**Background**
Car body shops, foundries and machine builders lift castings, gearboxes and body frames between stations all day. They buy through line integrators, who need a floor-mounted six-axis industrial robot arm for loads too heavy for a standard one. We expect to build 400 a year. It is a middle-priced product: cost matters, but a stopped line costs the user more than the arm does.

**Goals**
- Payload 360 kg, with its centre of mass up to 300 mm beyond the tool flange and 350 mm off the flange's axis.
- Reach 2826 mm from the base axis to the wrist centre.
- Work all round the base, with no dead sector.
- At least 80 degrees per second on the three main axes and 100 on the three wrist axes.
- Return to a taught point within 0.1 mm.
- If control fails, the base and shoulder axes must be stopped mechanically from top speed, at full reach with the rated load.
- Any motor can be exchanged on site without taking the arm apart.

**Constraints**
- Mass at most 2600 kg, without the control cabinet.
- Connected load 13.5 kW from a 400 V supply. The cabinet exists: six servo drives on a 600 V link, with 24 V brake outputs. Its cables arrive at floor level behind the robot.
- Protection IP65, ambient up to 55 °C.
- Existing floor plates have eight M24 anchors in four pairs, one pair to each side. The anchors of a pair are 200 mm apart, and opposite pairs are 960 mm apart.
- Users own tools for two flange patterns, ISO 9409-1-200-6-M12 and ISO 9409-1-160-11-M12. Both must fit.
- Tools need compressed air, 24 V and a field bus at the flange.

---

**What the load asks of each joint**

1. *Load cases.* The load's centre lies at most 3.01 m from the shoulder, so the payload alone asks 360 × 9.81 × 3.01 = 10.6 kN m there. With the arm's own weight I estimate 20 kN m. At the elbow the lever is 1.71 m, or 6.0 kN m, plus about 1.6 for the wrist. The tilt and roll axes see 0.686 m, or 2.4 kN m. The flange axis sees 0.35 m, or 1.2 kN m.

2. *Two motor sizes.* The three main axes share a motor with 48 N m at standstill (130 N m peak), the wrist axes a 22 N m one. Cycloidal reducers of 185 to 1 (base) and 201 to 1 (shoulder, elbow) give 98, 91 and 89 degrees per second at about 3000 rpm. At 85% efficiency the shoulder has 48 × 201 × 0.85 = 8.2 kN m, and so has the elbow. Roll and tilt are held to 2.7 kN m by their reducers, the flange axis to 1.6.

**Carrying the reach**

3. *A plain chain of links.* The shoulder stands 500 mm ahead of the base axis. A 1300 mm link arm and a 1025 mm arm with a 55 mm drop complete the reach: 500 + 1300 + 1026 = 2826. A parallelogram would bring the elbow drive down to the shoulder and save at most 111 kg × 9.81 × 1.3 m = 1.4 kN m. But it folds flat when arm and link are in line, which is the full-reach pose.

4. *A gas-loaded counterbalance.* The shoulder drive cannot hold 20 kN m on 8.2. A cylinder of 80 mm bore with a 50 mm rod pulls on a pin 200 mm from the shoulder axis. At 160 bar it pulls 16 N/mm² × 3063 mm² = 49 kN with the link upright. With the link level, the rod has drawn 0.65 l from 3.5 l of gas, so the pull is about 60 kN on 198 mm, or 11.9 kN m. That leaves the drive about 8. It also brings lifting at top speed from 32 kW down to about 13 kW at the joint, or 15 at the motor, which is still over the connected load. A coil spring with the same 49 to 67 kN would store about 35 kJ, which needs some 180 kg of wire at 700 N/mm². The cylinder weighs about 70 kg. If the gas is lost, the shoulder's brake must hold the arm alone. That takes 20,000 / 201 = 100 N m on an estimate, too much for a brake of 80, so the main motors have brakes of 120. Whether the cabinet's 24 V output, with its 1.5 A, can release them is to be checked.

5. *Iron below, aluminium above.* Base, column and link arm are ductile iron, for stiffness. The link arm is a hollow D section with 18 mm walls, and the conduits run through it. From the elbow outward the housings are A356 aluminium; the same walls in iron would weigh 2.6 times as much where weight costs most.

6. *The base reducer's own bearings carry the robot.* Static tilt is 20 kN m plus 1.23 t × 9.81 × 0.5 m, about 26 kN m, against 40 rated. In motion, the shoulder's peak of 22 kN m, the counterbalance's 11.9 and those 6 make 40, and in a crash at the shoulder stop 190 kN × 0.27 m = 51 takes the place of the 22, which makes at least 69. What the bearings stand for a moment must be had from their maker before release, and a larger reducer chosen if it is less.

**A wrist without motors or wires**

7. *Motors behind the elbow.* Motors in the wrist would need cables through a roll axis that turns 350 degrees each way. Instead three nested shafts run along the arm: a 60 mm tube, which drives the hollow roll reducer, and a 38 mm tube and a 16 mm rod, which pass through it. Mitre gears and toothed belts take tilt and flange drive on from there.

8. *Two motors offset, one in line.* Three motors 155 mm square cannot share one axis. Two sit 170 mm above and below and drive by belts, 1 to 1. The third plugs into a jaw coupling. Peak torque at a belt is 5400 / (161 × 0.8) = 42 N m, an 880 N pull at the pulley, so each run is stretched to 440 N. Motor plates slide 6 mm each way for this.

9. *The shafts lie 55 mm below the elbow axis.* The elbow's input gear crosses above them. Its 45 mm pinion clears the 60 mm tube by 2.5 mm, so the elbow motor draws out with its gear.

10. *Both tool patterns.* The steel flange carries the 200 pattern. A bolted aluminium adapter carries the 160 pattern and comes off when it isn't wanted.

**Past half a turn, and stopping there**

11. *A trailing slider.* With a fixed lug on the column, the base stop and its buffers would end travel near ±149 degrees. The lug is therefore a slider that runs 38 degrees each way in a slot of the column, which gives ±185.

12. *Crumple tubes.* I estimate 11.7 kJ at the base axis and 8 kJ at the shoulder. Steel tubes that crumple at 190 kN absorb 12.3 kJ over 65 mm and 8.3 kJ over 44 mm. Rubber blocks would throw the arm back. Under the base stop one dowel sleeve then takes about 208 kN, with the screws' friction left out. At 24 mm across it would see 920 of some 1100 N/mm², too little in hand for a stop. The sleeves are therefore 28 mm across, with walls of 5.5, and see about 540.

**Cables that turn with the robot**

13. *A circular energy chain round the pedestal.* Six harnesses lie in it, under a steel jacket. A connector box behind the foot takes the cabinet's plugs, and its lid carries the board that reads the six resolvers. Air, 24 V and field bus leave the arm in an outside hose that ends at the flange.

**Making, at 400 a year**

- Large housings: sand castings with cores, 4 mm of stock on machined faces. Machining only the seats suits this volume.
- Shafts, pins and flange: turned from 42CrMo4. The flange-axis rod is hardened shafting.
- Stop blocks, motor plates, bridge and chain driver: sawn bar, milled.
- Jacket, lids, dress plate and chain shelf: laser-cut sheet, rolled or bent where needed.
- Motor hood: moulded ABS.
- Bought: motors, reducers, bearings, gears, belts, chain, accumulators, buffers.

**Assembly and service**

- Base: chain shelf, chain with its driver, reducer, stop block, jacket, connector box.
- Lower the column; bolt it to the reducer and, from above, to the chain driver. Fit the base motor and the shoulder drive.
- Pin the counterbalance to the link arm and hoist both on.
- Build the wrist on a bench; shims set the gear meshes.
- Mount the arm, then the wrist, pulleys, case and motors. The fitter guides and plucks each motor belt through a window.
- Fit harness, hood and dress pack. Fill the counterbalance with the link upright, fill the oil, zero the axes.
- Each motor carries its joint's brake, so prop the joint before removing one. The unloaded shoulder can rise off a prop, as the counterbalance's 11.9 kN m beat the arm's own 9.4. So let its oil out first, up to 1.3 l, in whatever pose the arm has stopped: a hose with a hand valve, screwed onto the filling valve, opens the check valve in it.

**Check against the brief**

| Target | Verdict |
|---|---|
| 360 kg at 300/350 mm | To be tested: on estimated weights the shoulder needs about 8 of 8.2 kN m, the elbow 7.6 of 8.2, tilt about 2.6 of 2.7. That is too close to call before the first arm is weighed |
| Reach 2826 mm | Met |
| No dead sector | Met as drawn, ±185 degrees; to be checked again with the base stop's longer tubes and slot |
| 80 and 100 degrees per second | Met by motor speed: slowest 89 and 110. Lifting the rated load at full reach at top speed asks about 15 kW of the shoulder's 7.5 kW motor, so how long it can do that is to be tested |
| 0.1 mm | To be tested |
| Mechanical stop | Not met yet. With the motors switched off, the base has 5% spare on estimated weights, too little to count on, and the shoulder none, as the load's fall adds about 1 kJ to its 8. A failed control may also leave the motors pushing: at the base, 20 kN m adds 4 kJ over the 0.2 rad of these tubes, and 6 over the 0.3 that it then takes to stop. Both axes need longer tubes, the shoulder's sized for the load's fall as well, and the base a longer slot so that it keeps its ±185 degrees, with the room for tubes and slot still to be worked out; crash to be tested |
| Motor exchange | Met by layout; the hood comes off for the wrist motors, the tool hose is moved aside for the elbow motor, and the counterbalance is drained for the shoulder motor |
| 2600 kg | Met, 2350 kg |
| 13.5 kW | Missed in short peaks: the shoulder alone asks about 15 kW in its fastest lift. The control must cap the drives' total power, or the buyer allow such peaks, which is still to be asked. The mean is to be tested on a duty cycle; the motors' ratings add up to 34.5 kW |
| IP65 | To be tested |
| 55 °C | To be tested; I estimate 315 bar in a fast stroke, accumulators rated 350. Motors are normally rated for air at 40 °C, and the shoulder has no torque to lose, so the maker's figure for 55 °C is needed before release, and a stronger or cooled motor if it falls short |
| Anchors, both tool patterns, tool supply | Met: anchor holes 200 mm apart in each pair and 960 across, six M12 on a 200 circle in the flange, eleven on 160 in the adapter, and air, 24 V and field bus in the hose. But the adapter takes up 64 mm of the load's 300, so a tool on it may have its centre only 236 mm out; the buyer has yet to say whether that suits the users' tools |
| Middle price | Not costed |

Trade-offs I accept, except where I name a change:

- With the dress pack fitted, the hose limits roll and flange axes to about half a turn each way.
- The tubes are scrap after a crash.
- Gas pressure shows only on a gauge, with no switch. A leak could drop the arm: a pressure switch must stop the robot, except when it creeps upright without load to be refilled. That need is missed: the way of the switch's lead from the swinging cylinder, and an input for it in the cabinet's stop circuit, are still to be worked out.
- The base axis is zeroed with the column turned 30 degrees, where its gauge can be reached.
- The jacket's upright edges are rounded by hand.

The model that follows doesn't contain the pressure switch, nor the longer tubes and slot. All of them concern safety, so please don't release it for building until they are drawn in.

design.py (build123d, millimetres) builds the pieces and their assembly, and ends with product, the parts list, where each made piece names the folder of its shop programs. Its other words: bodies: what moves as one, the first standing still; joins: how the copies of a body hold; joints: a tree, each at 0 in the pose drawn; loops: pins that close a linkage; couples: gears, screws, belts and cables; followers: pushed along until they touch; springs: their two ends; cables: drawn only; order: each copy with the way it comes from, and how far; show: about six seconds of the product at work; stands: false if it is held, hung or bolted down; mounted: what a wall, door or bench holds; pushed: stays until it is moved on; yearly: how many are made in a year; spec: the ratings, loads, sizes and flows of such a product; drives: what moves each axis; tools: tool points with their payload; tolerances: datums, sizes and fits that matter, by piece. Part 1 of 6:

FILE: design.py
"""Six-axis heavy robot, 360 kg payload, 2826 mm reach, with its dress pack."""
import math
from bisect import bisect
from collections import namedtuple
from functools import cache
from itertools import accumulate

from build123d import *


# ---------------------------------------------------------------- axes
# Every link is drawn in its own frame: X forward along it, Y to the motor side, Z up.
SHOULDER_X, SHOULDER_Z = 500, 1045
LINK_LENGTH, ARM_LENGTH, ARM_DROP, HAND_LENGTH = 1300, 1025, 55, 290
A2_POSE, A3_POSE, A5_POSE = -130, 142, 90
A1_RANGE, A2_RANGE, A3_RANGE, A4_RANGE, A5_RANGE, A6_RANGE = (-185, 185), (-130, 20), (-94, 150), (-350, 350), (-118, 118), (-350, 350)
ROBOT = Rot(0, 0, -90)
LINK = ROBOT * Pos(SHOULDER_X, 0, SHOULDER_Z) * Rot(0, A2_POSE, 0)
ARM = LINK * Pos(LINK_LENGTH, 0, 0) * Rot(0, A3_POSE, 0)
WRIST = ARM * Pos(ARM_LENGTH, 0, -ARM_DROP)
HAND = WRIST * Rot(0, A5_POSE, 0)

# ---------------------------------------------------------------- shop sizes
STOCK = 4  # left on the castings wherever they are machined
LEAD = 0.8  # lead-in at the mouth of a seat
TIGHT = 0.02  # a pin or a motor's shaft is so much larger than its hole
FIRM, SNUG = 0.017, 0.012  # likewise a shaft that carries bearings: m5, and k5 up to 20 across
SHRUNK = 0.015  # a pulley's N6 bore is so much under size; on m5 it grips with 90 N m at the least, warm or cold
SLIP = 0.04  # a spigot is so much smaller than its seat: g6 in H7
BORED = 0.3  # taken out of a large drilled hole by the boring head
FACE_R = 25  # left by the face mill in the corners of a flat
PITCH = {3: 0.5, 4: 0.7, 5: 0.8, 6: 1, 8: 1.25, 10: 1.5, 12: 1.75, 16: 2, 18: 1.5, 32: 1.5, 36: 2}
CLEAR = {3: 3.4, 4: 4.5, 5: 5.5, 6: 6.6, 8: 9, 10: 11, 12: 13.5, 16: 17.5, 24: 26}
SINK = {6: 13, 8: 15, 10: 18, 12: 20, 16: 26}
CAP_HEAD = {3: (5.5, 2.5), 4: (7, 3), 5: (8.5, 4), 6: (10, 5), 8: (13, 6), 10: (16, 8), 12: (18, 10), 16: (24, 14)}  # ISO 4762: head, key
HARD_WASHER, SMALL_WASHER = (24, 2.5, 13), (20, 2, 13)  # ISO 7089 and 7092, under every M12 head that bears on aluminium: diameter, thickness, bore
TAP_DRILL = {3: 2.5, 4: 3.3, 5: 4.2, 6: 5, 8: 6.8, 10: 8.5, 12: 10.2, 16: 14, 18: 16.5, 32: 30.5, 36: 34}
TOOLING = 6.6  # holes by which a casting is screwed to the machine's plate

# A flat-bottomed cut: its floor, its diameter or two sides, its height, what is open already, a spigot left standing, a lead-in.
Seat = namedtuple("Seat", "at d height cored spigot lead", defaults=(0, 0, False))
# A set of holes from one face: tapped (d is the thread), or plain with a counterbore (diameter, height above the face); fit: bored to H7.
Holes = namedtuple("Holes", "at spots d depth tap sink fit", defaults=(False, None, False))
Key = namedtuple("Key", "width height length shaft hub")  # DIN 6885 A, with the depths of its two keyways
BIG_KEY, SMALL_KEY = Key(8, 5, 20, 3.1, 2), Key(5, 5, 20, 3, 2.3)  # the low form spares the tubes and the bevel gears
Clip = namedtuple("Clip", "d thick groove slot width lug")  # DIN 471 and 472: its groove's diameter and width, its own width and its lugs' height
BORE_CLIPS = {42: Clip(42, 1.75, 44.5, 1.85, 4.1, 5.9), 72: Clip(72, 2.5, 75, 2.65, 6.4, 7.8), 85: Clip(85, 3, 88.5, 3.15, 7.2, 8.6), 90: Clip(90, 3, 93.5, 3.15, 7.6, 8.6)}
SHAFT_CLIPS = {15: Clip(15, 1, 14.3, 1.1, 2.2, 3.6), 30: Clip(30, 1.5, 28.6, 1.6, 3.5, 5), 55: Clip(55, 2, 52, 2.15, 5.4, 7.2)}
BEARINGS = {"6011": (55, 90, 18), "6206": (30, 62, 16), "6207": (35, 72, 17), "6302": (15, 42, 13)}  # bore, outside and width, as for the seals
RING_CORD, RING_GROOVE = 3, (2.35, 4)  # an O-ring round a spigot; its groove's depth and width
CLOCK_PIN, CLOCK_LENGTH, CLOCK_PRESSED = 10, 24, 14  # a diamond pin clocks each spigoted joint
OIL_THREAD, OIL_PLUG, OIL_FACE, OIL_WAY = 18, (23, 4, 12), 26, 10  # DIN 908 M18 x 1.5: head's diameter and height, thread's length; its spot face
LONG_GAUGE, SHORT_GAUGE, NOTCH = 74, 20, 1.5  # reach of a zeroing cartridge's pin, which stands 1 over a V notch of this depth on the next link


def facing(way, x=0, y=0, z=0):
    """The plane through a point that looks along an axis."""
    normal = {"X": (1, 0, 0), "Y": (0, 1, 0), "Z": (0, 0, 1)}[way[1]]
    return Plane((x, y, z), x_dir=(0, 1, 0) if way[1] == "X" else (1, 0, 0), z_dir=Vector(normal) * (1 if way[0] == "+" else -1))


def shifted(at, u, v, w=0):
    return Plane(at.from_local_coords((u, v, w)), x_dir=at.x_dir, z_dir=at.z_dir)


def polar(radius, angle):
    return radius * math.cos(math.radians(angle)), radius * math.sin(math.radians(angle))


def circle_of(count, diameter, first=0.0):
    return [polar(diameter / 2, first + 360 * k / count) for k in range(count)]


def corners_of(u, v):
    return [(u / 2, v / 2), (-u / 2, v / 2), (-u / 2, -v / 2), (u / 2, -v / 2)]


def tapped(at, spots, size, depth):
    return Holes(at, spots, size, depth, True)


def through(at, spots, size, depth, sunk=0, sink=0):
    return Holes(at, spots, CLEAR[size], depth, False, (sink or SINK[size], sunk) if sunk else None)


def radial(at, radius, angle, height=0):
    """The plane that looks outward from a plane's axis; its x lies along that axis."""
    return Plane(at.location * Rot(0, 0, angle) * Pos(radius, 0, height) * Rot(0, 90, 0))


def clock_hole(at, radius, angle=0, depth=CLOCK_PRESSED + 1):
    return Holes(at, [polar(radius, angle)], CLOCK_PIN, depth, fit=True)


def oil_port(at, way, sunk=0, face=OIL_FACE):
    """A plug's thread in its spot face, and the passage behind it."""
    return [Holes(at, CENTRE, OIL_THREAD, OIL_PLUG[2] + 3, True, (face, sunk) if sunk else None), Holes(at, CENTRE, OIL_WAY, way)]


CENTRE = [(0, 0)]

# ---------------------------------------------------------------- bought drive units
# Servo motors with IEC flanges FF215 and FF165
Motor = namedtuple("Motor", "square length pilot circle screw flange shaft shaft_length rotor stack key key_at power")
Plug = namedtuple("Plug", "thread pitch d length")
SMALL_PLUG, POWER_PLUG = Plug(23, 1, 30, 62), Plug(40, 1.5, 50, 70)
MAIN_MOTOR = Motor(190, 330, 180, 215, 12, 18, 38, 80, 110, 160, Key(10, 8, 56, 5, 3.3), -44, POWER_PLUG)
WRIST_MOTOR = Motor(155, 290, 130, 165, 10, 14, 30, 70, 80, 125, Key(8, 7, 56, 4, 3.3), -38, SMALL_PLUG)
PILOT_HEIGHT, PILOT_SEAT, CORD = 4, 8, 5  # an O-ring lies between the pilot and the floor of its seat
PLUG_PITCH, PLUG_RISE, PLUG_BACK = 56, 28, 84
CENTRE_THREAD = 24  # depth of the DIN 332 thread in the end of a motor's shaft, which is of the size of its flange screws

# Cycloidal reducers. z = 0 is the face on which the case's flange seats, the carrier's face lies at z = height
# pins: radius and angle of the clocking holes in case and carrier; ports: angle and height of the oil plugs in the rim; notch: radius, angle and height of the zeroing notch
Reducer = namedtuple("Reducer", "flange thick spigot sunk body height ring carrier pilot rise bore case_screw case_spots screw spots pins ports notch", defaults=((), ()))
GROUPED = [polar(r, group + a) for group in (60, 180, 300) for r, row in ((134, (-13, 0, 13)), (164, (-16.5, -5.5, 5.5, 16.5))) for a in row]
A2_GAUGE_ANGLE, A3_LUG_ANGLE, A5_GAUGE_ANGLE = -14, 205, 135  # the axes are zeroed with the link arm upright, the arm level and the wrist straight
A1_ZEROING = 30  # and with the column turned so far: its cartridge stands clear of the drum, open to tap, plug gauge and dial gauge
MAIN_GEAR = Reducer(600, 60, 480, 110, 470, 116, 436, 384, 110, 6, 55, 16, circle_of(16, 540, 11.25), 16, GROUPED, ((270, 0), (164, 0)), ((135, 29), (270, 29)), (300, 90 + A2_GAUGE_ANGLE, 52))
ELBOW_GEAR = Reducer(410, 45, 330, 80, 320, 93, 296, 260, 110, 6, 45, 12, circle_of(16, 372, 11.25), 16, circle_of(20, 224, 9), ((186, 0), (80, 0)), ((135, 20), (270, 20)), (205, A3_LUG_ANGLE + 90, 38))
ROLL_GEAR = Reducer(300, 120, 222, 5, 292, 128, 226, 200, 110, 6, 70, 12, [polar(136, side + a) for side in (90, -90) for a in range(-40, 41, 10) if a], 12, circle_of(12, 166, 15),
                    ((136, -90), (83, 0)), ((35, 70), (215, 70)), (150, 90, 112))
TILT_GEAR = Reducer(276, 30, 236, 16, 238, 74, 222, 202, 60, -8, 32, 8, [spot for k, spot in enumerate(circle_of(24, 256)) if k % 12], 10, circle_of(24, 180, 7.5), ((128, 180),), (), (119, A5_GAUGE_ANGLE, 58))
HAND_GEAR = Reducer(216, 26, 176, 50, 178, 48, 162, 140, 60, 5, 44, 8, circle_of(20, 196, 9), 12, circle_of(12, 100)[1:], ((98, 0), (50, 0)))
INPUT_SEAL, INPUT_HUB = (72, 8), 6  # the main and elbow reducers have a hub on their end wall, for a shaft seal or an end cover
DRAIN_PORT, FILLER_R, FILLER_ANGLE = facing("-Z", 0, 150, -MAIN_GEAR.sunk - 10), 160, 120  # of a main reducer that stands upright
A1_RATIO, A2_RATIO, A3_RATIO, A4_RATIO, A5_RATIO, A6_RATIO = 185, 201, 201, 161, 161, 115
RUN = 0.1  # play between the turning parts of a bought unit


def motor_spots(motor):
    return circle_of(4, motor.circle, 45)


def motor_seat(at, motor, face, cored, height=STOCK):
    return [Seat(at, face, height, cored), Seat(at.offset(-PILOT_SEAT), motor.pilot, PILOT_SEAT, cored, lead=True)]


def gauge_hole(at, wall):
    """The thread of a zeroing cartridge, and the way for its pin."""
    return [tapped(at, CENTRE, 10, 12), Holes(at, CENTRE, 5.5, wall + 1)]


def earth_hole(at):
    return tapped(at, CENTRE, 6, 12)


# ---------------------------------------------------------------- end stops
# A steel block stands on two of the case screws of each main reducer, with a dowel sleeve round each; it is drawn in the reducer's frame, from the top of the flange
# One sleeve takes the shear (540 N/mm2 in a crash, of some 1100 that it bears); the other lies in a slot, and keeps the block from turning
# At top speed, full reach and rated load A1 brings 11.7 kJ and A2 8 kJ. A steel tube crumples under them at 190 kN, over 65 and over 44, and is renewed after a crash
# A3 brings 2.2 kJ, and the load's fall adds 0.9: its tube, in a rubber sleeve, takes 100 kN over 32
STOP_MARGIN = 2  # degrees from the software limit to the buffer
STOP_SCREWS, STOP_BAR, STOP_HEIGHT, STOP_GRIP, SLEEVE = MAIN_GEAR.case_spots[11:13], (-285, -237), 65, 49, (28, 40, 17)  # sleeve: diameter, length, bore
STOP_HOLES = through(facing("+Z", z=STOP_GRIP), STOP_SCREWS, 16, STOP_GRIP + 1, STOP_HEIGHT - STOP_GRIP)
STOP_SLEEVE = Holes(facing("-Z"), [(STOP_SCREWS[0][0], -STOP_SCREWS[0][1])], SLEEVE[0], SLEEVE[1] / 2 + 1, fit=True)
STOP_SLOT = facing("-Z", *STOP_SCREWS[1], STOP_SLEEVE.depth), SLEEVE[0] + 2, SLEEVE[0] + 0.05, STOP_SLEEVE.depth  # floor, length, width, depth
A1_BUFFER, A2_BUFFER, SMALL_BUFFER = (50, 100, 3.5), (45, 70, 3.5), (25, 10)  # diameter, length and a tube's wall
A2_STOP_LENGTH, A2_STOP_MITRE = 160, 30  # the ends lean, so that the buffers follow the ring between reducer and shroud
A2_STOP_FACES = [Plane((side * A2_STOP_LENGTH / 2, sum(STOP_BAR) / 2, 43), x_dir=(0, 0, 1), z_dir=(*polar(1, 90 - side * (90 - A2_STOP_MITRE)), 0)) for side in (-1, 1)]
# A1 turns more than once round: its block has a finger, which pushes a trailing slider along a slot in the column to the slot's end
A1_STOP_LENGTH, FINGER_WIDTH, FINGER_END = 150, 40, -340
A1_NOTCH = facing("+Z", 0, -310, STOP_HEIGHT).rotated((0, 0, 90)), 60  # along the finger's top; its length
A1_STOP_FACES = [facing(way, side * FINGER_WIDTH / 2, -312, 35) for way, side in (("-X", -1), ("+X", 1))]
TRAIL_R, TRAIL_ANGLE, TRAIL_LENGTH, TRAIL_HEAD = 326, 155, 100, (44, 50)  # head: width and height
TRAIL_END = Vector(TRAIL_R, (TRAIL_LENGTH - TRAIL_HEAD[0]) / 2)  # the middle of the head's round end
TRAIL_SWING = A1_RANGE[1] + STOP_MARGIN - 180 + math.degrees(math.atan2(TRAIL_END.Y, TRAIL_R) + math.asin((FINGER_WIDTH / 2 + A1_BUFFER[1] + TRAIL_HEAD[0] / 2) / TRAIL_END.length))
TRAIL_SLOT, TRAIL_PLAY, TRAIL_OVER = 32, 0.4, 5.5  # the slot's width; the neck's play in it; degrees from the neck's middle to that of each round end
TRAIL_SPOTS = [(TRAIL_R * (math.cos(a) - 1), TRAIL_R * math.sin(a)) for a in (-math.radians(TRAIL_OVER), math.radians(TRAIL_OVER))]
KEEP_WASHER = (56, 5, 17.5)  # DIN 440 for M16: diameter, thickness, bore


# ---------------------------------------------------------------- base
FOOT_R, PAD_REACH, PAD_WIDTH, PAD_HEIGHT = 505, 525, 310, 60
ANCHOR_REACH, ANCHOR_PITCH = 480, 200  # eight M24
ANCHORS = [p for a in (-ANCHOR_REACH, ANCHOR_REACH) for b in (-ANCHOR_PITCH / 2, ANCHOR_PITCH / 2) for p in ((a, b), (b, a))]
FORK_SLOT = (182, 375, 24, 98)  # from y, to y, from z, to z
LEDGE_Z, DECK_Z, A1_SEAT_Z = 104, 141, 440
A1_SEAT, BASE_EARTH = facing("+Z", z=A1_SEAT_Z).rotated((0, 0, TRAIL_ANGLE - 90)), facing("+Z", *polar(386, 150), DECK_Z + 8)  # the stop stands opposite the slider
JACKET_R, JACKET_TOP_R, JACKET_TOP, JACKET_SHEET = 443, 425, 535, 2
JACKET_BREAK = 0.5  # its upright edges lie open, and are brushed round by hand before painting
JACKET_LEAN = math.degrees(math.atan2(JACKET_R - JACKET_TOP_R, JACKET_TOP - LEDGE_Z))
JACKET_SCREW_Z, JACKET_WRAP, JACKET_LAP = 116, 150, 6  # degrees to each side; a plate laps both ends and takes the cables
JACKET_WASHER = (18, 1.6, 6.4)
PLINTH_X, PLINTH_Z = -620, 130  # carries the connector box, clear of the rear anchor bolts
BASE_DRAIN = facing("-X", PLINTH_X - 64, 0, 60)  # the A1 reducer's drain hose ends here
# The A1 cables lie in two layers in a circular energy chain, which rolls on the deck between pedestal and jacket
CHAIN_R, CHAIN_SECTION, CHAIN_WALL, CHAIN_BEND, CHAIN_FROM, CHAIN_TO = 371, (86, 58), 3, 145, 225, 339  # radius; width and height; bend radius; angles of its ends and its bend
CHAIN_FOOT, CHAIN_SPOTS = Plane.XY.offset(DECK_Z).rotated((0, 0, CHAIN_FROM)), [(CHAIN_R + u, -50) for u in (-25, 25)]
CHAIN_TOP, CHAIN_END, CHAIN_PAD = DECK_Z + 2 * CHAIN_BEND + CHAIN_SECTION[1], 14, 14  # the bracket of the moving end: degrees that it spans, and the height of its tapped pad
# The upper run glides on a shelf over the part of the ring that the bend never reaches, and spans 108 degrees at most
SHELF_ANGLE, SHELF_WRAP, SHELF_RADII, SHELF_SHEET, SHELF_RAMP = 165, 58, (320, 420), 4, (15, 6, 30)  # ramp: angle, bend radius, length
SHELF, SHELF_LUGS, SHELF_HEAD = Plane.XY.offset(CHAIN_TOP - CHAIN_SECTION[1] - 1 - SHELF_SHEET).rotated((0, 0, SHELF_ANGLE)), (-51, -3, 45), 11.4
SHELF_SPOTS = [polar(r, angle) for angle in SHELF_LUGS for r in (340, 396)]
# Diameter, lane and layer in the chain, and the gland's y and height above the plinth: tool supply, wrist motors, resolvers, A3, A1, A2
Harness = namedtuple("Harness", "d lane layer y rise")
HARNESSES = [Harness(25, 25, 12, -56, 45), Harness(25, -4, 12, 0, 45), Harness(16, -29, 12, 56, 45), Harness(20, -25, -14, 56, 105), Harness(20, 0, -14, 0, 105), Harness(20, 25, -14, -56, 105)]
BOX_SIZE, BOX_WALL, BOX_RIM, LID_SHEET = (182, 500, 200), 7, 17, 4
BOX_BODY, GASKET_ROOM, GASKET_THICK = [side - 2 * BOX_RIM for side in BOX_SIZE[:2]], 2, 3
BOX_EARTH, LID_EARTH = facing("+Z", -30, -170, 24), (0, -148)
BOX_FEET, GLAND_THREAD = corners_of(80, 76), 32
BOX_LID_SPOTS = [(u, v) for u in (-82, 82) for v in (-231, -77, 77, 231)]
BOX_GLANDS, BOX_FRONT = [(harness.y, harness.rise) for harness in HARNESSES], 80
BOX = ROBOT * Pos(PLINTH_X, 0, PLINTH_Z)
BOX_SEATS = [Seat(facing("+Z", z=BOX_SIZE[2]), (BOX_SIZE[0] + 20, BOX_SIZE[1] + 20), STOCK, (120, 438)), Seat(facing("+Z", z=BOX_SIZE[2] - GASKET_ROOM), tuple(BOX_BODY), GASKET_ROOM, (120, 438))]
BOX_HOLES = [tapped(facing("+Z", z=BOX_SIZE[2]), BOX_LID_SPOTS, 6, 14)]
BOX_JIG = [through(facing("+Z", z=BOX_WALL), BOX_FEET, 8, BOX_WALL + 1), earth_hole(BOX_EARTH), *[tapped(facing("+X", BOX_FRONT, y, z), CENTRE, GLAND_THREAD, 22) for y, z in BOX_GLANDS]]
# The cabinet's cables plug in 76 to 86 apart, which leaves 26 between their coupling rings: A1, A2, A3, wrist motors, tool supply, data
SOCKETS = [((-40, -188), 40), ((40, -188), 40), ((-40, -108), 40), ((-30, -22), 50), ((46, -22), 25), ((40, -108), 25)]
BOARD_SIZE, BOARD_THICK, BOARD_AT, BOARD_SPOTS, BOARD_DROP = (110, 170), 1.6, (0, 120), corners_of(96, 156), 12
BOARD_INLET, BOARD_COLUMNS, BOARD_ROWS, BOARD_PITCH = (16, -72), (-34, 12), (36, 51, 66), 2.5  # first pins of the cabinet's plug and of the six resolvers' plugs
LID_OUTLINE = [(*corner, 14) for corner in corners_of(*BOX_SIZE[:2])]
LID_HOLES = [*[(spot, CLEAR[6]) for spot in BOX_LID_SPOTS], *[((u + BOARD_AT[0], v + BOARD_AT[1]), CLEAR[4]) for u, v in BOARD_SPOTS], *[(spot, d + 0.5) for spot, d in SOCKETS], (LID_EARTH, 6)]
GROMMET_HOLE, GROMMET_BORE, GROMMET_D, GROMMET_FLANGE, CLINCH_HOLE = 40, 32, 48, 2.2, 8.7


def jacket_radius(z):
    return JACKET_R - (z - LEDGE_Z) * math.tan(math.radians(JACKET_LEAN))


def on_jacket(angle, z, layers):
    """The plane that touches the jacket, so many sheets out from its inside."""
    return Plane(Rot(0, 0, angle) * Pos(jacket_radius(z), 0, z) * Rot(0, -JACKET_LEAN, 0) * facing("+X").location).offset(layers * JACKET_SHEET)


# A rolled shell: its layer, the angle of its middle, its wrap to each side, and its holes (angle, height, diameter)
JACKET_FEET = [(angle, JACKET_SCREW_Z) for angle in (0, 90, -90)]
JACKET_SEAMS = [(180 + side * (180 - JACKET_WRAP + JACKET_LAP / 2), z) for side in (-1, 1) for z in (155, 335, 515)]
PORTS = [(180 - math.degrees(math.asin(y / (jacket_radius(PLINTH_Z + z) + 2 * JACKET_SHEET))), PLINTH_Z + z) for y, z in BOX_GLANDS]
JACKET = 0, 0, JACKET_WRAP, [*[(*spot, 7) for spot in JACKET_FEET], *[(*spot, CLINCH_HOLE) for spot in JACKET_SEAMS]]
JACKET_PLATE = 1, 180, 180 - JACKET_WRAP + JACKET_LAP, [*[(*spot, 8) for spot in JACKET_SEAMS], *[(*spot, GROMMET_HOLE) for spot in PORTS]]
JACKET_SCREWS, JACKET_PORTS = [on_jacket(*spot, 1) for spot in JACKET_FEET], [on_jacket(*spot, 2) for spot in PORTS]
BASE_SEATS = [
    *[Seat(Plane(Rot(0, 0, a) * facing("-Z", ANCHOR_REACH).location), (100, PAD_WIDTH + 10), STOCK) for a in range(0, 360, 90)],
    Seat(facing("+Z", z=A1_SEAT_Z), 630, STOCK, 460),
    Seat(facing("+Z", z=A1_SEAT_Z - 34), MAIN_GEAR.spigot, 34, 460, lead=True),
    *[Seat(facing("+Z", x, y, PAD_HEIGHT - 2), 50, 3, CLEAR[24]) for x, y in ANCHORS],
]
BASE_HOLES = [
    through(facing("-Z"), ANCHORS, 24, PAD_HEIGHT),
    tapped(A1_SEAT, MAIN_GEAR.case_spots, 16, 34),
    clock_hole(A1_SEAT, *MAIN_GEAR.pins[0]),
]
BASE_JIG = [
    tapped(facing("+Z", PLINTH_X, 0, PLINTH_Z), BOX_FEET, 8, 18),
    *[tapped(at.offset(-JACKET_SHEET), CENTRE, 6, 16) for at in JACKET_SCREWS],
    earth_hole(BASE_EARTH),
    tapped(CHAIN_FOOT, CHAIN_SPOTS, 6, 15),
    tapped(SHELF, SHELF_SPOTS, 5, 12),
    tapped(BASE_DRAIN, CENTRE, OIL_THREAD, 33),
    Holes(facing("+Z", z=DECK_Z), circle_of(4, 760), TOOLING, 40),
]

# ---------------------------------------------------------------- rotating column
DISC_R, DISC_UNDER, DISC_TOP, DISC_PAD = 490, 570, 597, 610
A1_OUT_Z, A1_MOTOR_Z = A1_SEAT_Z + MAIN_GEAR.height, 650
DRUM_R, A2_SEAT_Y, A2_MOTOR_Y, DRUM_END_Y = 298, -147, 70, 192
WEB_Y, RIB, BLEND = (-128, 135), 20, 10
# Ribs that wrap the motor well: a point on the upper face, the slope, and the outline (distance to the rear, y, radius)
COLUMN_RIBS = [
    ((352, 1291), 31, [(0, -128), (0, 182), (470, 385, 130), (700, 370, 130), (810, 120, 120), (810, -250), (420, -250, 150), (190, -128, 150)]),
    ((262, 1003), 18, [(0, 0), (0, 195), (290, 400, 150), (500, 395, 110), (590, 130, 100), (590, 0)]),
    ((400, 826), 12, [(0, 0), (0, 205), (320, 380, 150), (540, 370, 110), (650, 130, 100), (650, 0)]),
    ((612, 812), 29.5, [(0, -112), (0, 140), (90, 178, 200), (270, 222, 300), (430, 340), (430, -235), (300, -128, 150)]),
]
TAIL_X, TAIL_Z, TAIL_Y, TAIL_FACE_Y, BALANCE_Y = -520, 900, -215, -340, -375
TAIL_THICK, TAIL_BOSS, PIN_D = 60, 130, 50
TAIL_OUTLINE = [(-60, DISC_TOP - 3), (-385, DISC_TOP - 3), (-590, 860, 70), (-540, 975, 70), (-330, 905), (-60, 1030)]
HARNESS_AT, HARNESS_SLOT = facing("+Z", -388, 0, DISC_TOP), (44, 196)  # the slot in the disc
TRANSIT, TRANSIT_SPOTS, TRANSIT_ROW = (56, 236, 20), [(0, -109), (0, 109)], range(-75, 76, 30)  # a frame over it grips each harness at its own y
# The driver stands on the chain's moving end, and is screwed to the disc from above once the column is on
CHAIN_DRIVER, DRIVER_BAR = Plane(Rot(0, 0, CHAIN_FROM + CHAIN_END / 2) * Pos(386, 0, CHAIN_TOP + CHAIN_PAD)), (25, 75)
DRIVER_HEIGHT, DRIVER_GRIP, DRIVER_FEET, DRIVER_SPOTS = DISC_UNDER - CHAIN_TOP - CHAIN_PAD, 30, [(0, -10), (0, 10)], [(0, -28), (0, 28)]
DRIVER_BLOCK = corners_of(*DRIVER_BAR), DRIVER_HEIGHT, [], [through(facing("+Z", z=DRIVER_GRIP), DRIVER_FEET, 8, DRIVER_GRIP + 1, DRIVER_HEIGHT - DRIVER_GRIP), tapped(facing("+Z", z=DRIVER_HEIGHT), DRIVER_SPOTS, 8, 21)]
DRIVER_HOLES = through(CHAIN_DRIVER.offset(DISC_TOP - CHAIN_DRIVER.origin.Z), DRIVER_SPOTS, 8, DISC_TOP - DISC_UNDER + 3)
A1_MOTOR_AT, A2_MOTOR_AT = facing("+Z", z=A1_MOTOR_Z), facing("+Y", SHOULDER_X, A2_MOTOR_Y, SHOULDER_Z)
WELL_HOLE_Z, TAIL_WINDOW = 762, (-290, 700)  # ways for the cables
A1_GAUGE = facing("+Z", *polar(322, TRAIL_ANGLE + 180 - A1_ZEROING), A1_SEAT_Z + MAIN_GEAR.thick + STOP_HEIGHT + 1 + LONG_GAUGE)  # it passes over the stop block's finger
COLUMN_EARTH, LIFTING_SPOTS = facing("+Z", -435, 125, DISC_TOP), [(x, y) for x in (-130, 0, 130) for y in (-395, 395)]
COLUMN_CLAMP = facing("-Y", -160, TAIL_Y - TAIL_THICK - 10, 672)
COLUMN_SPLIT, SPLITTER, SPLITTER_SPOTS = facing("+Z", *polar(420, 143), DISC_PAD).rotated((0, 0, -37)), (60, 100, 66), [(0, -60), (0, 60)]
SHOULDER = facing("-Y", SHOULDER_X, A2_SEAT_Y, SHOULDER_Z)
A1_SCREW_Z, WELL_FLOOR = A1_OUT_Z + 36, A1_OUT_Z + 40
COLUMN_SEATS = [
    Seat(facing("-Z", z=A1_OUT_Z), 420, STOCK, 90),
    Seat(facing("-Z", z=A1_OUT_Z + 12), MAIN_GEAR.pilot, 12, 90, lead=True),
    *motor_seat(A1_MOTOR_AT, MAIN_MOTOR, 250, 156),
    Seat(SHOULDER, 630, STOCK, 464),
    Seat(SHOULDER.offset(-38), MAIN_GEAR.spigot, 38, 464, lead=True),
    Seat(facing("-Y", TAIL_X, TAIL_FACE_Y, TAIL_Z), (120, 120), STOCK),
    *motor_seat(A2_MOTOR_AT, MAIN_MOTOR, 296, 156),
]
COLUMN_HOLES = [
    through(facing("-Z", z=A1_OUT_Z), GROUPED, 16, WELL_FLOOR - A1_OUT_Z + 1),
    Holes(facing("+Z", z=A1_MOTOR_Z), GROUPED, SINK[16], A1_MOTOR_Z - A1_SCREW_Z),
    tapped(A1_MOTOR_AT, motor_spots(MAIN_MOTOR), 12, 26),
    tapped(SHOULDER, MAIN_GEAR.case_spots, 16, 34),
    Holes(facing("-Y", TAIL_X, TAIL_FACE_Y, TAIL_Z), CENTRE, PIN_D, TAIL_BOSS + 1, fit=True),
    tapped(A2_MOTOR_AT, motor_spots(MAIN_MOTOR), 12, 26),
    clock_hole(facing("-Z", z=A1_OUT_Z), *MAIN_GEAR.pins[1]),
    clock_hole(SHOULDER, *MAIN_GEAR.pins[0]),
]
A1_FILLER = facing("+Z", *polar(FILLER_R, FILLER_ANGLE), WELL_FLOOR)
COLUMN_JIG = [
    Holes(facing("+Z", z=DISC_PAD), [(x, y) for x in (-90, 90) for y in (-410, 410)], TOOLING, 42),
    Holes(facing("-Y", y=-16), [(445, 625)], TOOLING, 32),
    Holes(facing("-Y", y=TAIL_Y - TAIL_THICK), [(-470, 770)], TOOLING, TAIL_THICK + 1),
    tapped(COLUMN_CLAMP, CENTRE, 12, 24),
    tapped(COLUMN_SPLIT, SPLITTER_SPOTS, 6, 14),
    tapped(HARNESS_AT, TRANSIT_SPOTS, 6, 15),
    DRIVER_HOLES,
    tapped(facing("+Z", z=DISC_PAD), LIFTING_SPOTS, OIL_THREAD, 22),
    *gauge_hole(A1_GAUGE, A1_GAUGE.origin.Z - DISC_UNDER),
    *oil_port(A1_FILLER, WELL_FLOOR - A1_OUT_Z + STOCK + 1),
    earth_hole(COLUMN_EARTH),
]

# ---------------------------------------------------------------- link arm
LINK_PARTING, LINK_WALL = 318, 18
# Rows: x, across from and to, inner and outer face (to the left of the arm's middle), fullness, parting
LINK_ROWS = [(x, -half, half, 286, out, (2.7, 6), LINK_PARTING) for x, half, out in
             [(-165, 128, 640), (-90, 172, 668), (0, 196, 680), (150, 204, 680), (300, 198, 670), (620, 180, 645), (1030, 164, 604), (1300, 160, 570)]]
LOWER_MOUTH = [(-400, -452), (20, -452, 330), (215, -560, 260), (320, -720), (-400, -720)]
UPPER_MOUTH = [(1030, -650), (1215, -470, 300), (1400, -418, 300), (1560, -412), (1560, -650)]
HUB_R, HUB_Y, HEAD_R = 322, (-322, -222), 195
A2_OUT_Y, A3_OUT_Y, LINK_SCREW_Y = A2_SEAT_Y - MAIN_GEAR.height, -283, -319
LEVER = (-35, 197)  # the counterbalance's pin on the hub
CHEEK_Y = (-446, -410)
WINDOW_RADII, HUB_WINDOWS = (244, 298), [(131, 222), (246, 294)]  # the arc-shaped openings in the hub: from and to, in degrees
A2_LUGS = [Plane(Rot(0, -limit - side * STOP_MARGIN, 0) * facing("-Y", y=A2_SEAT_Y - MAIN_GEAR.thick).location * at.offset(A2_BUFFER[1]).location) for limit, side, at in zip(A2_RANGE, (-1, 1), A2_STOP_FACES)]
KEEPER_SPOT, LINK_EARTH = (37, 0), facing("-Y", 110, HUB_Y[0])  # the screw through the lever pin's head
A3_STOP_R, A3_STOP_Y, A3_LUG = 250, -252, (60, 64)  # the lug's sides, along the radius and round it
LINK_CLAMP, LINK_BLOCK = facing("-Y", 178, -334, 0), facing("+Y", 550, -296, 128)
LOAD_PADS = [facing("-Y", x, y, z) for x, y in ((440, -674), (550, -664)) for z in (-55, 55)]
LINK_GAUGES = [radial(facing("-Y", x, y), g.notch[0] + 1 + reach, angle, g.notch[2])
               for x, y, g, angle, reach in ((0, A2_SEAT_Y, MAIN_GEAR, A2_GAUGE_ANGLE, SHORT_GAUGE), (LINK_LENGTH, A3_OUT_Y + ELBOW_GEAR.height, ELBOW_GEAR, A3_LUG_ANGLE, LONG_GAUGE))]
HUB_COVER = (100, 10)
LINK_SEATS = [
    Seat(facing("+Y", y=A2_OUT_Y), 410, STOCK, 90),
    Seat(facing("+Y", y=A2_OUT_Y - 12), MAIN_GEAR.pilot, 12, 90, lead=True),
    Seat(facing("+Y", LINK_LENGTH, A3_OUT_Y), 300, STOCK, 90),
    Seat(facing("+Y", LINK_LENGTH, A3_OUT_Y - 12), ELBOW_GEAR.pilot, 12, 90, lead=True),
    *[Seat(facing("+Y", x, y - 12 - HUB_COVER[1]), *HUB_COVER, 90, lead=True) for x, y in ((0, A2_OUT_Y), (LINK_LENGTH, A3_OUT_Y))],
]
LINK_HOLES = [
    through(facing("-Y", y=LINK_SCREW_Y), GROUPED, 16, 58, 8),
    through(facing("-Y", LINK_LENGTH, LINK_SCREW_Y), ELBOW_GEAR.spots, 16, 38, 8),
    Holes(facing("-Y", LEVER[0], CHEEK_Y[0], LEVER[1]), CENTRE, PIN_D, 146, fit=True),
    clock_hole(LINK_SEATS[0].at, *MAIN_GEAR.pins[1]),
    clock_hole(LINK_SEATS[2].at, *ELBOW_GEAR.pins[1]),
]
LINK_JIG = [
    Holes(facing("-Y", y=HUB_Y[0]), [(95, 262), (LINK_LENGTH + 156, 0)], TOOLING, 50),
    tapped(LINK_CLAMP, CENTRE, 12, 22),
    *gauge_hole(LINK_GAUGES[0], SHORT_GAUGE - 2), *gauge_hole(LINK_GAUGES[1], LONG_GAUGE - 2),
    tapped(LINK_HOLES[2].at, [KEEPER_SPOT], 8, 18),
    earth_hole(LINK_EARTH),
]

# ---------------------------------------------------------------- arm
ARM_WALL, ARM_REAR, ARM_FRONT, ARM_FLANGE = 14, -200, 360, 370
ARM_ROWS = [(-204, -122, 122, -345, 300, 6), (-120, -140, 126, -322, 322, 5), (0, -158, 126, -262, 278, 4), (150, -160, 147, -240, 192, 3), (260, -168, 168, -228, 134, 2.2), (330, -174, 174, -229, 119, 2)]
A3_SEAT_Y, A3_MOTOR_Y = A3_OUT_Y + ELBOW_GEAR.height, 135
A3_MOTOR_AT = facing("+Y", y=A3_MOTOR_Y)
ROOT_CIRCLE, ROOT_PILOT = 338, 290
ROOT_SPOTS = circle_of(20, ROOT_CIRCLE, 9)
BELT_PITCH, BELT_WIDTH, PULLEY_TEETH, PULLEY_WIDTH = 10, 20, 30, 24  # AT10, all four belts; stretched to 440 N a run, half the pull at peak torque
PULLEY_R, PULLEY_FLANGE = BELT_PITCH * PULLEY_TEETH / (2 * math.pi), 100
PULLEY_RECESS, CLIP_ROOM, END_WASHER = 46, 4, (38, 4, 11)  # a circlip or an end screw in a recess keeps each keyed pulley on its shoulder
MOTOR_PITCH, MOTOR_SLIDE = 170, 6  # belts of 640, from motors on plates that slide so far each way
CASE_WIDTH, CASE_HEIGHT, CASE_DEPTH, CASE_PLATE, CASE_BOSS = 236, 578, 68, 8, 115  # the dry case of the wrist's drives behind the elbow
CASE_SPOTS, CASE_DOWELS = corners_of(210, 150) + corners_of(150, 536), [(-105, 0), (105, 145)]
MOTOR_PLATE, PLATE_SPOTS, MOTOR_PASS = (204, 156, 18), corners_of(180, 124), 112  # the motor's pulley passes a hole of this size
REAR_PULLEYS = (-226, -257)  # rear faces of the pulleys on the A4 and the A5 shaft
INSPECTION, INSPECTION_CAP = facing("+Y", 235, 172, -ARM_DROP), (90, 10)
DRESS = Plane(Pos(205, 0, 230) * Rot(0, 22, 0))  # under the dress pack's plate
DRESS_FEET = [(x, y) for x in (-20, -200) for y in (-70, 70)]
LOOP_POST, ARM_TOP = facing("+Y", 130, 165, -150), facing("+Z", -135, -7, 330)
ARM_SPLIT = facing("+Y", -100, 130, 182).rotated((0, 90, 0))
LEDGE_HEIGHT = 114
CONDUIT_POSTS = [facing("+Z", 335, -200, LEDGE_HEIGHT), facing("+Z", 250, -140, LEDGE_HEIGHT + 28)]
A3_BUFFER, ARM_EARTH = (50, 50, 3), facing("+Z", 300, -160, LEDGE_HEIGHT)
# Both buffers stand on the ends of one curved ridge, whose foot runs on beyond them: sections (radius, distance from the arm's middle), and angles of the foot and its ribs
RIDGE, RIDGE_ARC, RIDGE_RIBS, RIDGE_ROOT = [(238, 200), (288, 200), (288, 280, 10), (238, 280, 10)], (-8, 112), (-7, 46, 76, 105), 12
RIDGE_FOOT = [(173, 184), (219, 184), (219, 214), (288, 214), (288, 174, 16), (236, 150, 20), (211, 115), (173, 115)]
A3_BUFFERS = [Plane(Rot(0, -(A3_LUG_ANGLE + limit + side * STOP_MARGIN), 0) * facing(way, A3_STOP_R, A3_STOP_Y, side * (A3_BUFFER[1] + A3_LUG[1] / 2)).location)
              for way, side, limit in (("-Z", 1, A3_RANGE[1]), ("+Z", -1, A3_RANGE[0]))]
ARM_SEATS = [
    Seat(facing("-Y", y=A3_SEAT_Y), 420, STOCK, 310),
    Seat(facing("-Y", y=A3_SEAT_Y + 25), ELBOW_GEAR.spigot, 25, 310, lead=True),
    *motor_seat(A3_MOTOR_AT, MAIN_MOTOR, 280, 156, 14),
    Seat(facing("+X", ARM_FRONT, 0, -ARM_DROP), 380, STOCK, 270),
    Seat(facing("+X", ARM_FRONT - 10, 0, -ARM_DROP), ROOT_PILOT, 10, 270, lead=True),
    Seat(facing("-X", ARM_REAR, -34, -22), (330, 660), STOCK + 2),
    Seat(facing("-X", ARM_REAR + 41, 0, -ARM_DROP), 90, 41, 70, lead=True),  # right through: the A4 shaft's rear bearing floats
    Seat(INSPECTION.offset(-INSPECTION_CAP[1]), *INSPECTION_CAP, 70, lead=True),
]
ARM_HOLES = [
    tapped(facing("-Y", y=A3_SEAT_Y), ELBOW_GEAR.case_spots, 12, 29),
    tapped(A3_MOTOR_AT, motor_spots(MAIN_MOTOR), 12, 26),
    tapped(facing("+X", ARM_FRONT, 0, -ARM_DROP), ROOT_SPOTS, 12, 29),
    tapped(facing("-X", ARM_REAR, 0, -ARM_DROP), CASE_SPOTS, 10, 20),
    Holes(facing("-X", ARM_REAR, 0, -ARM_DROP), CASE_DOWELS, 10, 16, fit=True),
    clock_hole(facing("-Y", y=A3_SEAT_Y), *ELBOW_GEAR.pins[0]),
    clock_hole(facing("+X", ARM_FRONT, 0, -ARM_DROP), ROOT_CIRCLE / 2, 90),
]
ARM_JIG = [
    tapped(DRESS, DRESS_FEET, 10, 22),
    *[tapped(at, CENTRE, 12, 22) for at in (LOOP_POST, *CONDUIT_POSTS)],
    *[tapped(at, CENTRE, 10, 22) for at in A3_BUFFERS],
    tapped(ARM_SPLIT, SPLITTER_SPOTS, 6, 14),
    earth_hole(ARM_EARTH),
]
CASE_PADS = [facing("-X", ARM_REAR - CASE_DEPTH, 0, rise - ARM_DROP) for rise in (MOTOR_PITCH, -MOTOR_PITCH)]
CASE_MOTORS = [*[at.offset(MOTOR_PLATE[2]) for at in CASE_PADS], facing("-X", ARM_REAR - CASE_DEPTH - CASE_BOSS, 0, -ARM_DROP)]  # A4, A5, A6
HOOD, HOOD_R, HOOD_DEPTH, HOOD_WALL, HOOD_BITE = facing("+Y", -335, 132, 62), 328, 228, 4, (310, 40, 212)
HOOD_FEET, HOOD_BUSH, HOOD_COLLAR = [(78, -33), (78, 262)], 12, 2  # the screws clamp steel bushes, which spare the plastic
HOOD_ROUND, HOOD_SHUT_OFF = HOOD_WALL / 2, 4  # radius of its inside corners; lean of the notch, on which the mould's halves shut
CASE_FACE = facing("+X", ARM_REAR, 0, -ARM_DROP)
# Two screws through a lug at each end of the case draw a motor's plate outward. A window beside each motor's pulley lets the fitter hold the belt open
# as the motor goes in, see it mesh, and pluck it
DRAW_LUG, DRAW_SPOTS = (260, 282, 55), [(0, -44), (0, 44)]  # from and to, measured from the shafts, and half its width
DRAW_FACES = [facing(way, CASE_PADS[0].origin.X - MOTOR_PLATE[2] / 2, 0, side * DRAW_LUG[1] - ARM_DROP) for way, side in (("+Z", 1), ("-Z", -1))]
WINDOW, WINDOW_COVER, WINDOW_SPOTS = (46, 100), (64, 140), corners_of(44, 122)
WINDOWS = [facing("-Y", ARM_REAR - CASE_DEPTH / 2, -CASE_WIDTH / 2 - 2, at.origin.Z) for at in CASE_PADS]
WINDOW_SEATS, WINDOW_HOLES = [Seat(at, tuple(side + 10 for side in WINDOW_COVER), STOCK) for at in WINDOWS], [tapped(at, WINDOW_SPOTS, 6, 14) for at in WINDOWS]
WINDOW_OUTLINE, WINDOW_SCREWS = [(*corner, 8) for corner in corners_of(*WINDOW_COVER)], [(spot, CLEAR[6]) for spot in WINDOW_SPOTS]
CASE_SEATS = [
    Seat(CASE_FACE, (CASE_WIDTH + 20, CASE_HEIGHT + 20), STOCK, (130, 470)),
    *[Seat(shifted(at, 0, outward), (280, 171), STOCK, 100) for at, outward in zip(CASE_PADS, (-1, 1))],  # they end short of the middle screws' counterbores
    *motor_seat(CASE_MOTORS[2], WRIST_MOTOR, 240, 112),
]
CASE_HOLES = [
    through(facing("-X", ARM_REAR - 34, 0, -ARM_DROP), CASE_SPOTS, 10, 36, CASE_DEPTH - 30),
    *[tapped(at, PLATE_SPOTS, 10, 20) for at in CASE_PADS],
    tapped(CASE_MOTORS[2], motor_spots(WRIST_MOTOR), 10, 17),
    Holes(CASE_FACE, [(u, -v) for u, v in CASE_DOWELS], 10, 16, fit=True),
]
CASE_JIG = [tapped(HOOD, HOOD_FEET, 8, 18), *[through(at, DRAW_SPOTS, 6, DRAW_LUG[1] - DRAW_LUG[0] + 2) for at in DRAW_FACES]]
PLATE_TOP = facing("+Z", z=MOTOR_PLATE[2])
MOTOR_PLATE_BLOCK = (corners_of(*MOTOR_PLATE[:2]), MOTOR_PLATE[2], [Seat(PLATE_TOP.offset(-PILOT_SEAT), WRIST_MOTOR.pilot, PILOT_SEAT, lead=True), Seat(facing("+Z", z=-1), MOTOR_PASS, MOTOR_PLATE[2] - PILOT_SEAT + 1)],
                     [tapped(PLATE_TOP, motor_spots(WRIST_MOTOR), 10, MOTOR_PLATE[2] + 3), tapped(facing("+Y", 0, MOTOR_PLATE[1] / 2, MOTOR_PLATE[2] / 2), [spot[::-1] for spot in DRAW_SPOTS], 6, 24)])

# ---------------------------------------------------------------- wrist
ROOT_REAR, ROOT_FLANGE, ROOT_TUBE = ARM_FRONT - ARM_LENGTH, 25, 296
FORK_REAR, FORK_FLANGE = -385, 23
A4_OUT_X = FORK_REAR - ROLL_GEAR.height
ROOT_WALL_X = A4_OUT_X - 26
A4_BEARING_X, A4_SEAL = A4_OUT_X - 35, (60, 80, 8)  # the bearing that locates the A4 shaft, and the seal behind it, lie in a boss of the wall
ROOT_BOSS_X, ROOT_CLIP = A4_BEARING_X - 14, (facing("+X", A4_BEARING_X + BEARINGS["6011"][2]), BORE_CLIPS[90])
ROOT_SEATS = [
    Seat(facing("-X", ROOT_REAR - 6), 310, STOCK, 250),
    Seat(facing("-X", ROOT_REAR), 380, 6 + STOCK, spigot=ROOT_PILOT - SLIP),
    Seat(facing("+X", A4_OUT_X), 215, STOCK, 56),
    Seat(facing("+X", A4_OUT_X - 10), ROLL_GEAR.pilot, 10, 56, lead=True),
    Seat(facing("+X", A4_BEARING_X), BEARINGS["6011"][1], A4_OUT_X - 10 - A4_BEARING_X, 56, lead=True),
    Seat(facing("+X", ROOT_BOSS_X + 4), A4_SEAL[1], A4_BEARING_X - ROOT_BOSS_X - 4, 56, lead=True),
]
ROOT_HOLES = [
    through(facing("+X", ROOT_REAR + ROOT_FLANGE), ROOT_SPOTS, 12, ROOT_FLANGE + 2, 3, HARD_WASHER[0] + 1),
    through(facing("-X", ROOT_WALL_X), ROLL_GEAR.spots, 12, 31, 3, HARD_WASHER[0] + 1),
    clock_hole(facing("+X", A4_OUT_X), *ROLL_GEAR.pins[1]),
    clock_hole(facing("-X", ROOT_REAR), ROOT_CIRCLE / 2, -90, ROOT_FLANGE + 4),
]
A4_GAUGE = radial(facing("-X", FORK_REAR), ROLL_GEAR.notch[0] + 1 + SHORT_GAUGE, *ROLL_GEAR.notch[1:])
ROOT_JIG = gauge_hole(A4_GAUGE, SHORT_GAUGE)
FORK_ROWS = [(-366, -140, 112, -84, 84, 3), (-300, -150, 136, -90, 90, 3.5), (-220, -156, 180, -98, 98, 4), (-130, -160, 200, -108, 108, 4.5), (0, -160, 203, -122, 122, 5)]
CHEEK_IN, CHEEK_FLOOR, CHEEK_RIM, COVER_OUT = -115, -131, -182, -224  # y of the left cheek
CHEEK_R, CHEEK_REAR_R, CHEEK_REAR_X, CHEEK_LAND = 112, 86, -294, 20
RIGHT_R, RIGHT_OUT, A5_SEAT_Y, A5_SCREW_Y = 125, 205, 58, 193
A5_OUT_Y = A5_SEAT_Y + TILT_GEAR.height
A5_PAD, CAP_BORE = 208, 128  # the reducer's pad inside the right cheek is faced through the cap's bore
NOSE_X, NOSE_FLANK, THROAT_X = -160, 116, -200  # the flanks lie at 30 degrees, so far from the axis
A5_BUFFERS = [Plane(Rot(0, side * 30, 0) * facing("+X", -NOSE_FLANK).location * Pos(0, -side * 156, 0)) for side in (-1, 1)]
A5_GAUGE = radial(facing("+Y", y=A5_SEAT_Y), TILT_GEAR.notch[0] + 1 + SHORT_GAUGE, *TILT_GEAR.notch[1:])
# Mitre gears, measured from the cone's apex; a shim behind each sets its mesh, and is drawn at its mean thickness
BEVEL_MODULE, BEVEL_TEETH, BEVEL_FACE, BEVEL_FRONT, BEVEL_BACK, SHIM = 2, 32, 11, 23, 47, 1

A6_BEVEL_X, A5_BEVEL_X = -209, -309  # belts of 720 and 920, which go on with 2 to spare
INNER_PULLEY, OUTER_PULLEY, PAD_Y = 145, 171, -141
# A roller on an eccentric pillar lifts a run of each belt, and takes up 0.7 to 3.9 or more; x and z of the A6 and the A5 roller at mid-travel
ROLLERS, ROLLER_D, PILLAR_D, ROLLER_BORE, ECCENTRIC = [(-95, -29), (-140, 32)], 60, 20, 36, 7
ROLLER_SEATS = [Seat(facing("-Y", x + ECCENTRIC, PAD_Y, z), 40, STOCK) for x, z in ROLLERS]
ROLLER_HOLES = [tapped(seat.at, CENTRE, 8, 18) for seat in ROLLER_SEATS]
# A bridge over the two pulleys on the A5 axis carries the tilt shaft's bearing; z runs out along that axis
BRIDGE_LEG, BRIDGE_WIDTH, BRIDGE_UNDER, BRIDGE_BEARING, BRIDGE_TOP, BRIDGE_GRIP = (54, 78), 56, 196, 200, 215, 65
BRIDGE_SCREWS, BRIDGE_DOWELS = ([(sum(BRIDGE_LEG) / 2, side * v) for side in (1, -1)] for v in (9, 22))
BRIDGE_PADS = [Seat(facing("-Y", sum(BRIDGE_LEG) / 2, PAD_Y, z), 42, STOCK) for z in (-17, 0, 17)]
BRIDGE_FIXINGS = [tapped(facing("-Y", y=PAD_Y), BRIDGE_SCREWS, 8, 18), Holes(facing("-Y", y=PAD_Y), BRIDGE_DOWELS, 6, 13, fit=True)]
A5_BEARING_X, A6_BEARING_X = A5_BEVEL_X - BEVEL_BACK - BEARINGS["6207"][2], A6_BEVEL_X - BEVEL_BACK - BEARINGS["6302"][2]  # rear faces
FORK_CLIPS = [(facing("-X", A5_BEARING_X), BORE_CLIPS[72]), (facing("+X", A6_BEVEL_X - BEVEL_BACK), BORE_CLIPS[42])]
CARTRIDGE_D, CARTRIDGE_FLANGE, CARTRIDGE_END, CARTRIDGE_SPOTS = 70, 98, 141, circle_of(4, 84, 45)
CARTRIDGE_SEAL, CARTRIDGE_RING = (36, 47, 7), 120  # a shaft seal behind the gear's bearing and an O-ring at this height keep the oil from the belts
BEVEL_SHAFT, BEVEL_SHAFT_BORE = 30, 19
ROD_SEAT, TILT_BODY, A6_BODY = 15, 18, 16  # the seats and bodies of the two solid shafts
CLAMP_SET, CLAMP_FLOOR = (16, 32, 17), 4  # a keyless taper set in the tilt pulley: bore, outside and length; the floor under it centres the pulley
JAW_D, JAW_HUB, JAW_GAP, JAW_BORE = 55, 30, 18, 27  # the A6 motor plugs into a jaw coupling, which lets the shaft grow by 1.4 as the arm warms
ROD_SEAL = (24, 3)  # outside and width of the seal between each and the tube round it
A4_TUBE, A5_TUBE = (55, 40, 60), (35, 19, 38)  # bearing seat, inside and body
COVER_SPOTS = [polar(CHEEK_R - 10, a) for a in (-40, 0, 40)] + [(x, s * (CHEEK_R - 10 + (CHEEK_R - CHEEK_REAR_R) * x / -CHEEK_REAR_X)) for x in (-10, -100, -190, -280) for s in (1, -1)] + [(CHEEK_REAR_X + u, v) for u, v in (polar(CHEEK_REAR_R - 10, a) for a in (150, 210))]
COVER_SCREW_Y = CHEEK_RIM - 24
FORK_SEATS = [
    Seat(facing("-X", FORK_REAR), 310, STOCK, 60),
    Seat(facing("-X", FORK_REAR + 6), ROLL_GEAR.spigot, 6, 60, lead=True),
    Seat(facing("-X", A5_BEVEL_X - BEVEL_BACK), 72, A5_BEVEL_X - BEVEL_BACK - FORK_REAR - 6, 60, lead=True),
    Seat(facing("-X", A5_BEVEL_X - 34), 68, 13, 60),
    Seat(facing("+X", NOSE_X - 18), 72, 18, 60),
    Seat(facing("+X", A6_BEARING_X), 42, 18, 34, lead=True),
    *[s for x in (0, A6_BEVEL_X, A5_BEVEL_X) for s in (Seat(facing("-Y", x, CHEEK_FLOOR), 104, CHEEK_FLOOR - (CHEEK_RIM if x == A5_BEVEL_X else PAD_Y - STOCK), 60), Seat(facing("-Y", x, -98), CARTRIDGE_D, -98 - CHEEK_FLOOR, 60, lead=True))],
    Seat(facing("-Y", -134, CHEEK_RIM), (530, 244), STOCK, (380, 110)),
    Seat(facing("+Y", y=RIGHT_OUT - 4), CAP_BORE + 22, 4, CAP_BORE - 10),
    Seat(facing("+Y", y=A5_OUT_Y - STOCK - 1), CAP_BORE, RIGHT_OUT + 1 - A5_OUT_Y, CAP_BORE - 10, lead=True),
    Seat(facing("-Y", y=A5_OUT_Y), A5_PAD + 4, STOCK + 2, CAP_BORE),
]
FORK_HOLES = [
    through(facing("+X", FORK_REAR + FORK_FLANGE), ROLL_GEAR.case_spots, 12, FORK_FLANGE + 2, 2, SMALL_WASHER[0] + 1),
    *[tapped(facing("-Y", x, CHEEK_FLOOR), CARTRIDGE_SPOTS, 6, 11) for x in (0, A6_BEVEL_X, A5_BEVEL_X)],
    tapped(facing("-Y", y=CHEEK_RIM), COVER_SPOTS, 6, 14),
    through(facing("+Y", y=A5_SCREW_Y), TILT_GEAR.spots, 10, A5_SCREW_Y - A5_OUT_Y + STOCK + 1, RIGHT_OUT - A5_SCREW_Y),
]
FORK_CLOCK = clock_hole(facing("-X", FORK_REAR), *ROLL_GEAR.pins[0], FORK_FLANGE + 4)
FORK_FILLER, FORK_DRAIN = facing("+Y", -146, 194), facing("-Z", -236, 0, -98)
FORK_PORT = Holes(FORK_FILLER, CENTRE, OIL_THREAD, 26, True, (OIL_FACE, 8))
FORK_JIG = [tapped(FORK_DRAIN, CENTRE, 16, 42), *[tapped(at, CENTRE, 6, 10) for at in A5_BUFFERS], *gauge_hole(A5_GAUGE, SHORT_GAUGE)]
COVER_SEATS = [Seat(facing("+Y", -134, CHEEK_RIM), (530, 244), STOCK, (380, 110))]
COVER_HOLES = [through(facing("-Y", y=COVER_SCREW_Y), COVER_SPOTS, 6, 30, COVER_SCREW_Y - COVER_OUT, 16)]
TILT_R, TILT_LEFT, NECK_R, A6_SEAT_X = 138, -108, 108, 212
NECK_ROWS = [(x, -y, y, -z, z, 2) for x, y, z in ((40, 103, 126), (75, 103, 120), (112, 101, 109), (145, 100, 101), (176, 105, 105))]
A6_OUT_X = A6_SEAT_X + HAND_GEAR.height
A6_GAUGE_R = 116  # the pin passes beside the reducer to the flange
A6_GAUGE = facing("-X", A6_OUT_X - 1 - LONG_GAUGE, -A6_GAUGE_R).rotated((30, 0, 0))
# The hand's left side turns on the cross shaft's cartridge, in a needle bearing with a seal outside it
TRUNNION, TRUNNION_SEAL, TRUNNION_Y, TRUNNION_BOSS = (CARTRIDGE_D, 85, 25), (CARTRIDGE_D, 80, 8), TILT_LEFT + 11, -64
TRUNNION_CLIP = facing("+Y", y=TRUNNION_Y + TRUNNION[2]), BORE_CLIPS[85]
TILT_SEATS = [
    Seat(facing("+Y", y=A5_SEAT_Y), 2 * TILT_R + 4, 54, 170),
    Seat(facing("+Y", y=A5_SEAT_Y - 17), TILT_GEAR.spigot, 17, 170, lead=True),
    Seat(facing("+Y", y=TRUNNION_Y), TRUNNION[1], TRUNNION_BOSS - TRUNNION_Y, 64, lead=True),
    Seat(facing("+Y", y=TRUNNION_Y - TRUNNION_SEAL[2]), *TRUNNION_SEAL[1:], 64, lead=True),
    Seat(facing("+Y", y=TILT_LEFT - 0.5), CARTRIDGE_D + 3, TRUNNION_Y - TRUNNION_SEAL[2] - TILT_LEFT + 0.5, 64),
    Seat(facing("+X", A6_SEAT_X), 226, STOCK, 150),
    Seat(facing("+X", A6_SEAT_X - 52), HAND_GEAR.spigot, 52, 150, lead=True),
    Seat(facing("+X", -CHEEK_FLOOR), 102, 29, 60),
    Seat(facing("+X", 84), CARTRIDGE_D, -CHEEK_FLOOR - 84, 60, lead=True),
]
TILT_HOLES = [
    tapped(facing("+Y", y=A5_SEAT_Y), TILT_GEAR.case_spots, 8, 18),
    tapped(facing("+X", A6_SEAT_X), HAND_GEAR.case_spots, 8, 18),
    tapped(facing("+X", -CHEEK_FLOOR), CARTRIDGE_SPOTS, 6, 13),
    clock_hole(facing("+Y", y=A5_SEAT_Y), *TILT_GEAR.pins[0]),
    clock_hole(facing("+X", A6_SEAT_X), *HAND_GEAR.pins[0]),
]
TILT_PLUGS = [facing("+Y", 178, 114), facing("-X", -TILT_R, -12)]  # to the A6 reducer's oil hole, and to the last bevel gears and the A5 reducer
TILT_PORT = oil_port(TILT_PLUGS[1], 32, 6)
TILT_JIG = [tapped(TILT_PLUGS[0], CENTRE, 16, 32), *gauge_hole(A6_GAUGE, A6_SEAT_X + STOCK - A6_GAUGE.origin.X)]
FLANGE_D, FLANGE_RECESS, FLANGE_SPOTS, FLANGE_PIN = 240, 125, circle_of(6, 200, 30), [(100, 0)]  # ISO 9409-1-200-6-M12
FLANGE_THICK, FLANGE_SCREW = HAND_LENGTH - A6_OUT_X, 10
FLANGE_NOTCH = facing("-Z", -A6_GAUGE_R), 16  # on the flange's back; its length
ADAPTER_D, ADAPTER_PLATE, ADAPTER_HEIGHT, ADAPTER_GRIP = 190, 16, 64, 15
ADAPTER_BORE, (ADAPTER_PIN, *ADAPTER_SPOTS) = 100, circle_of(12, 160, 15)  # ISO 9409-1-160-11-M12, which holds 5900 N m by friction
RING_D, RING_AT, RING_WIDTH = 264, 5, 20  # the dress pack's clamp ring on the flange

# ---------------------------------------------------------------- counterbalance, sizes
# Two accumulators of 2 l, charged to 140 bar, are filled to 160 bar at 20 C with the link arm upright: 0.46 l of oil is in reserve.
# It then pulls 49 to 67 kN and takes up to 12000 N m off A2; with the rated payload and extra loads, or with none, the drive is left with 7900 N m at most.
# A fast full stroke at 55 C takes the nitrogen, as a real gas, to 315 bar and the rod to 96 kN.
BORE, BARREL_D, ROD_D = 80, 95, 50
BARREL_RING, BARREL_LEAD = 82, (4.5, 15)  # the O-ring's bore; length and angle of the blended lead-in for the piston's seal
BARREL_CORD, BARREL_RING_ROOM, GLAND_D, GLAND_LENGTH, GLAND_LAND = 3, 2.4, 68, 28, 8  # the oil presses the gland against its land
BARE_ROD = ROD_D - 0.08  # ground so, it comes to f7 under its chrome
BARREL_FROM, BARREL_TO, HEAD_THICK = 110, 500, 70  # from the rear pivot
BLOCK, EYE_WIDTH, EYE_R, BUSH_D = 120, 66, 60, 60
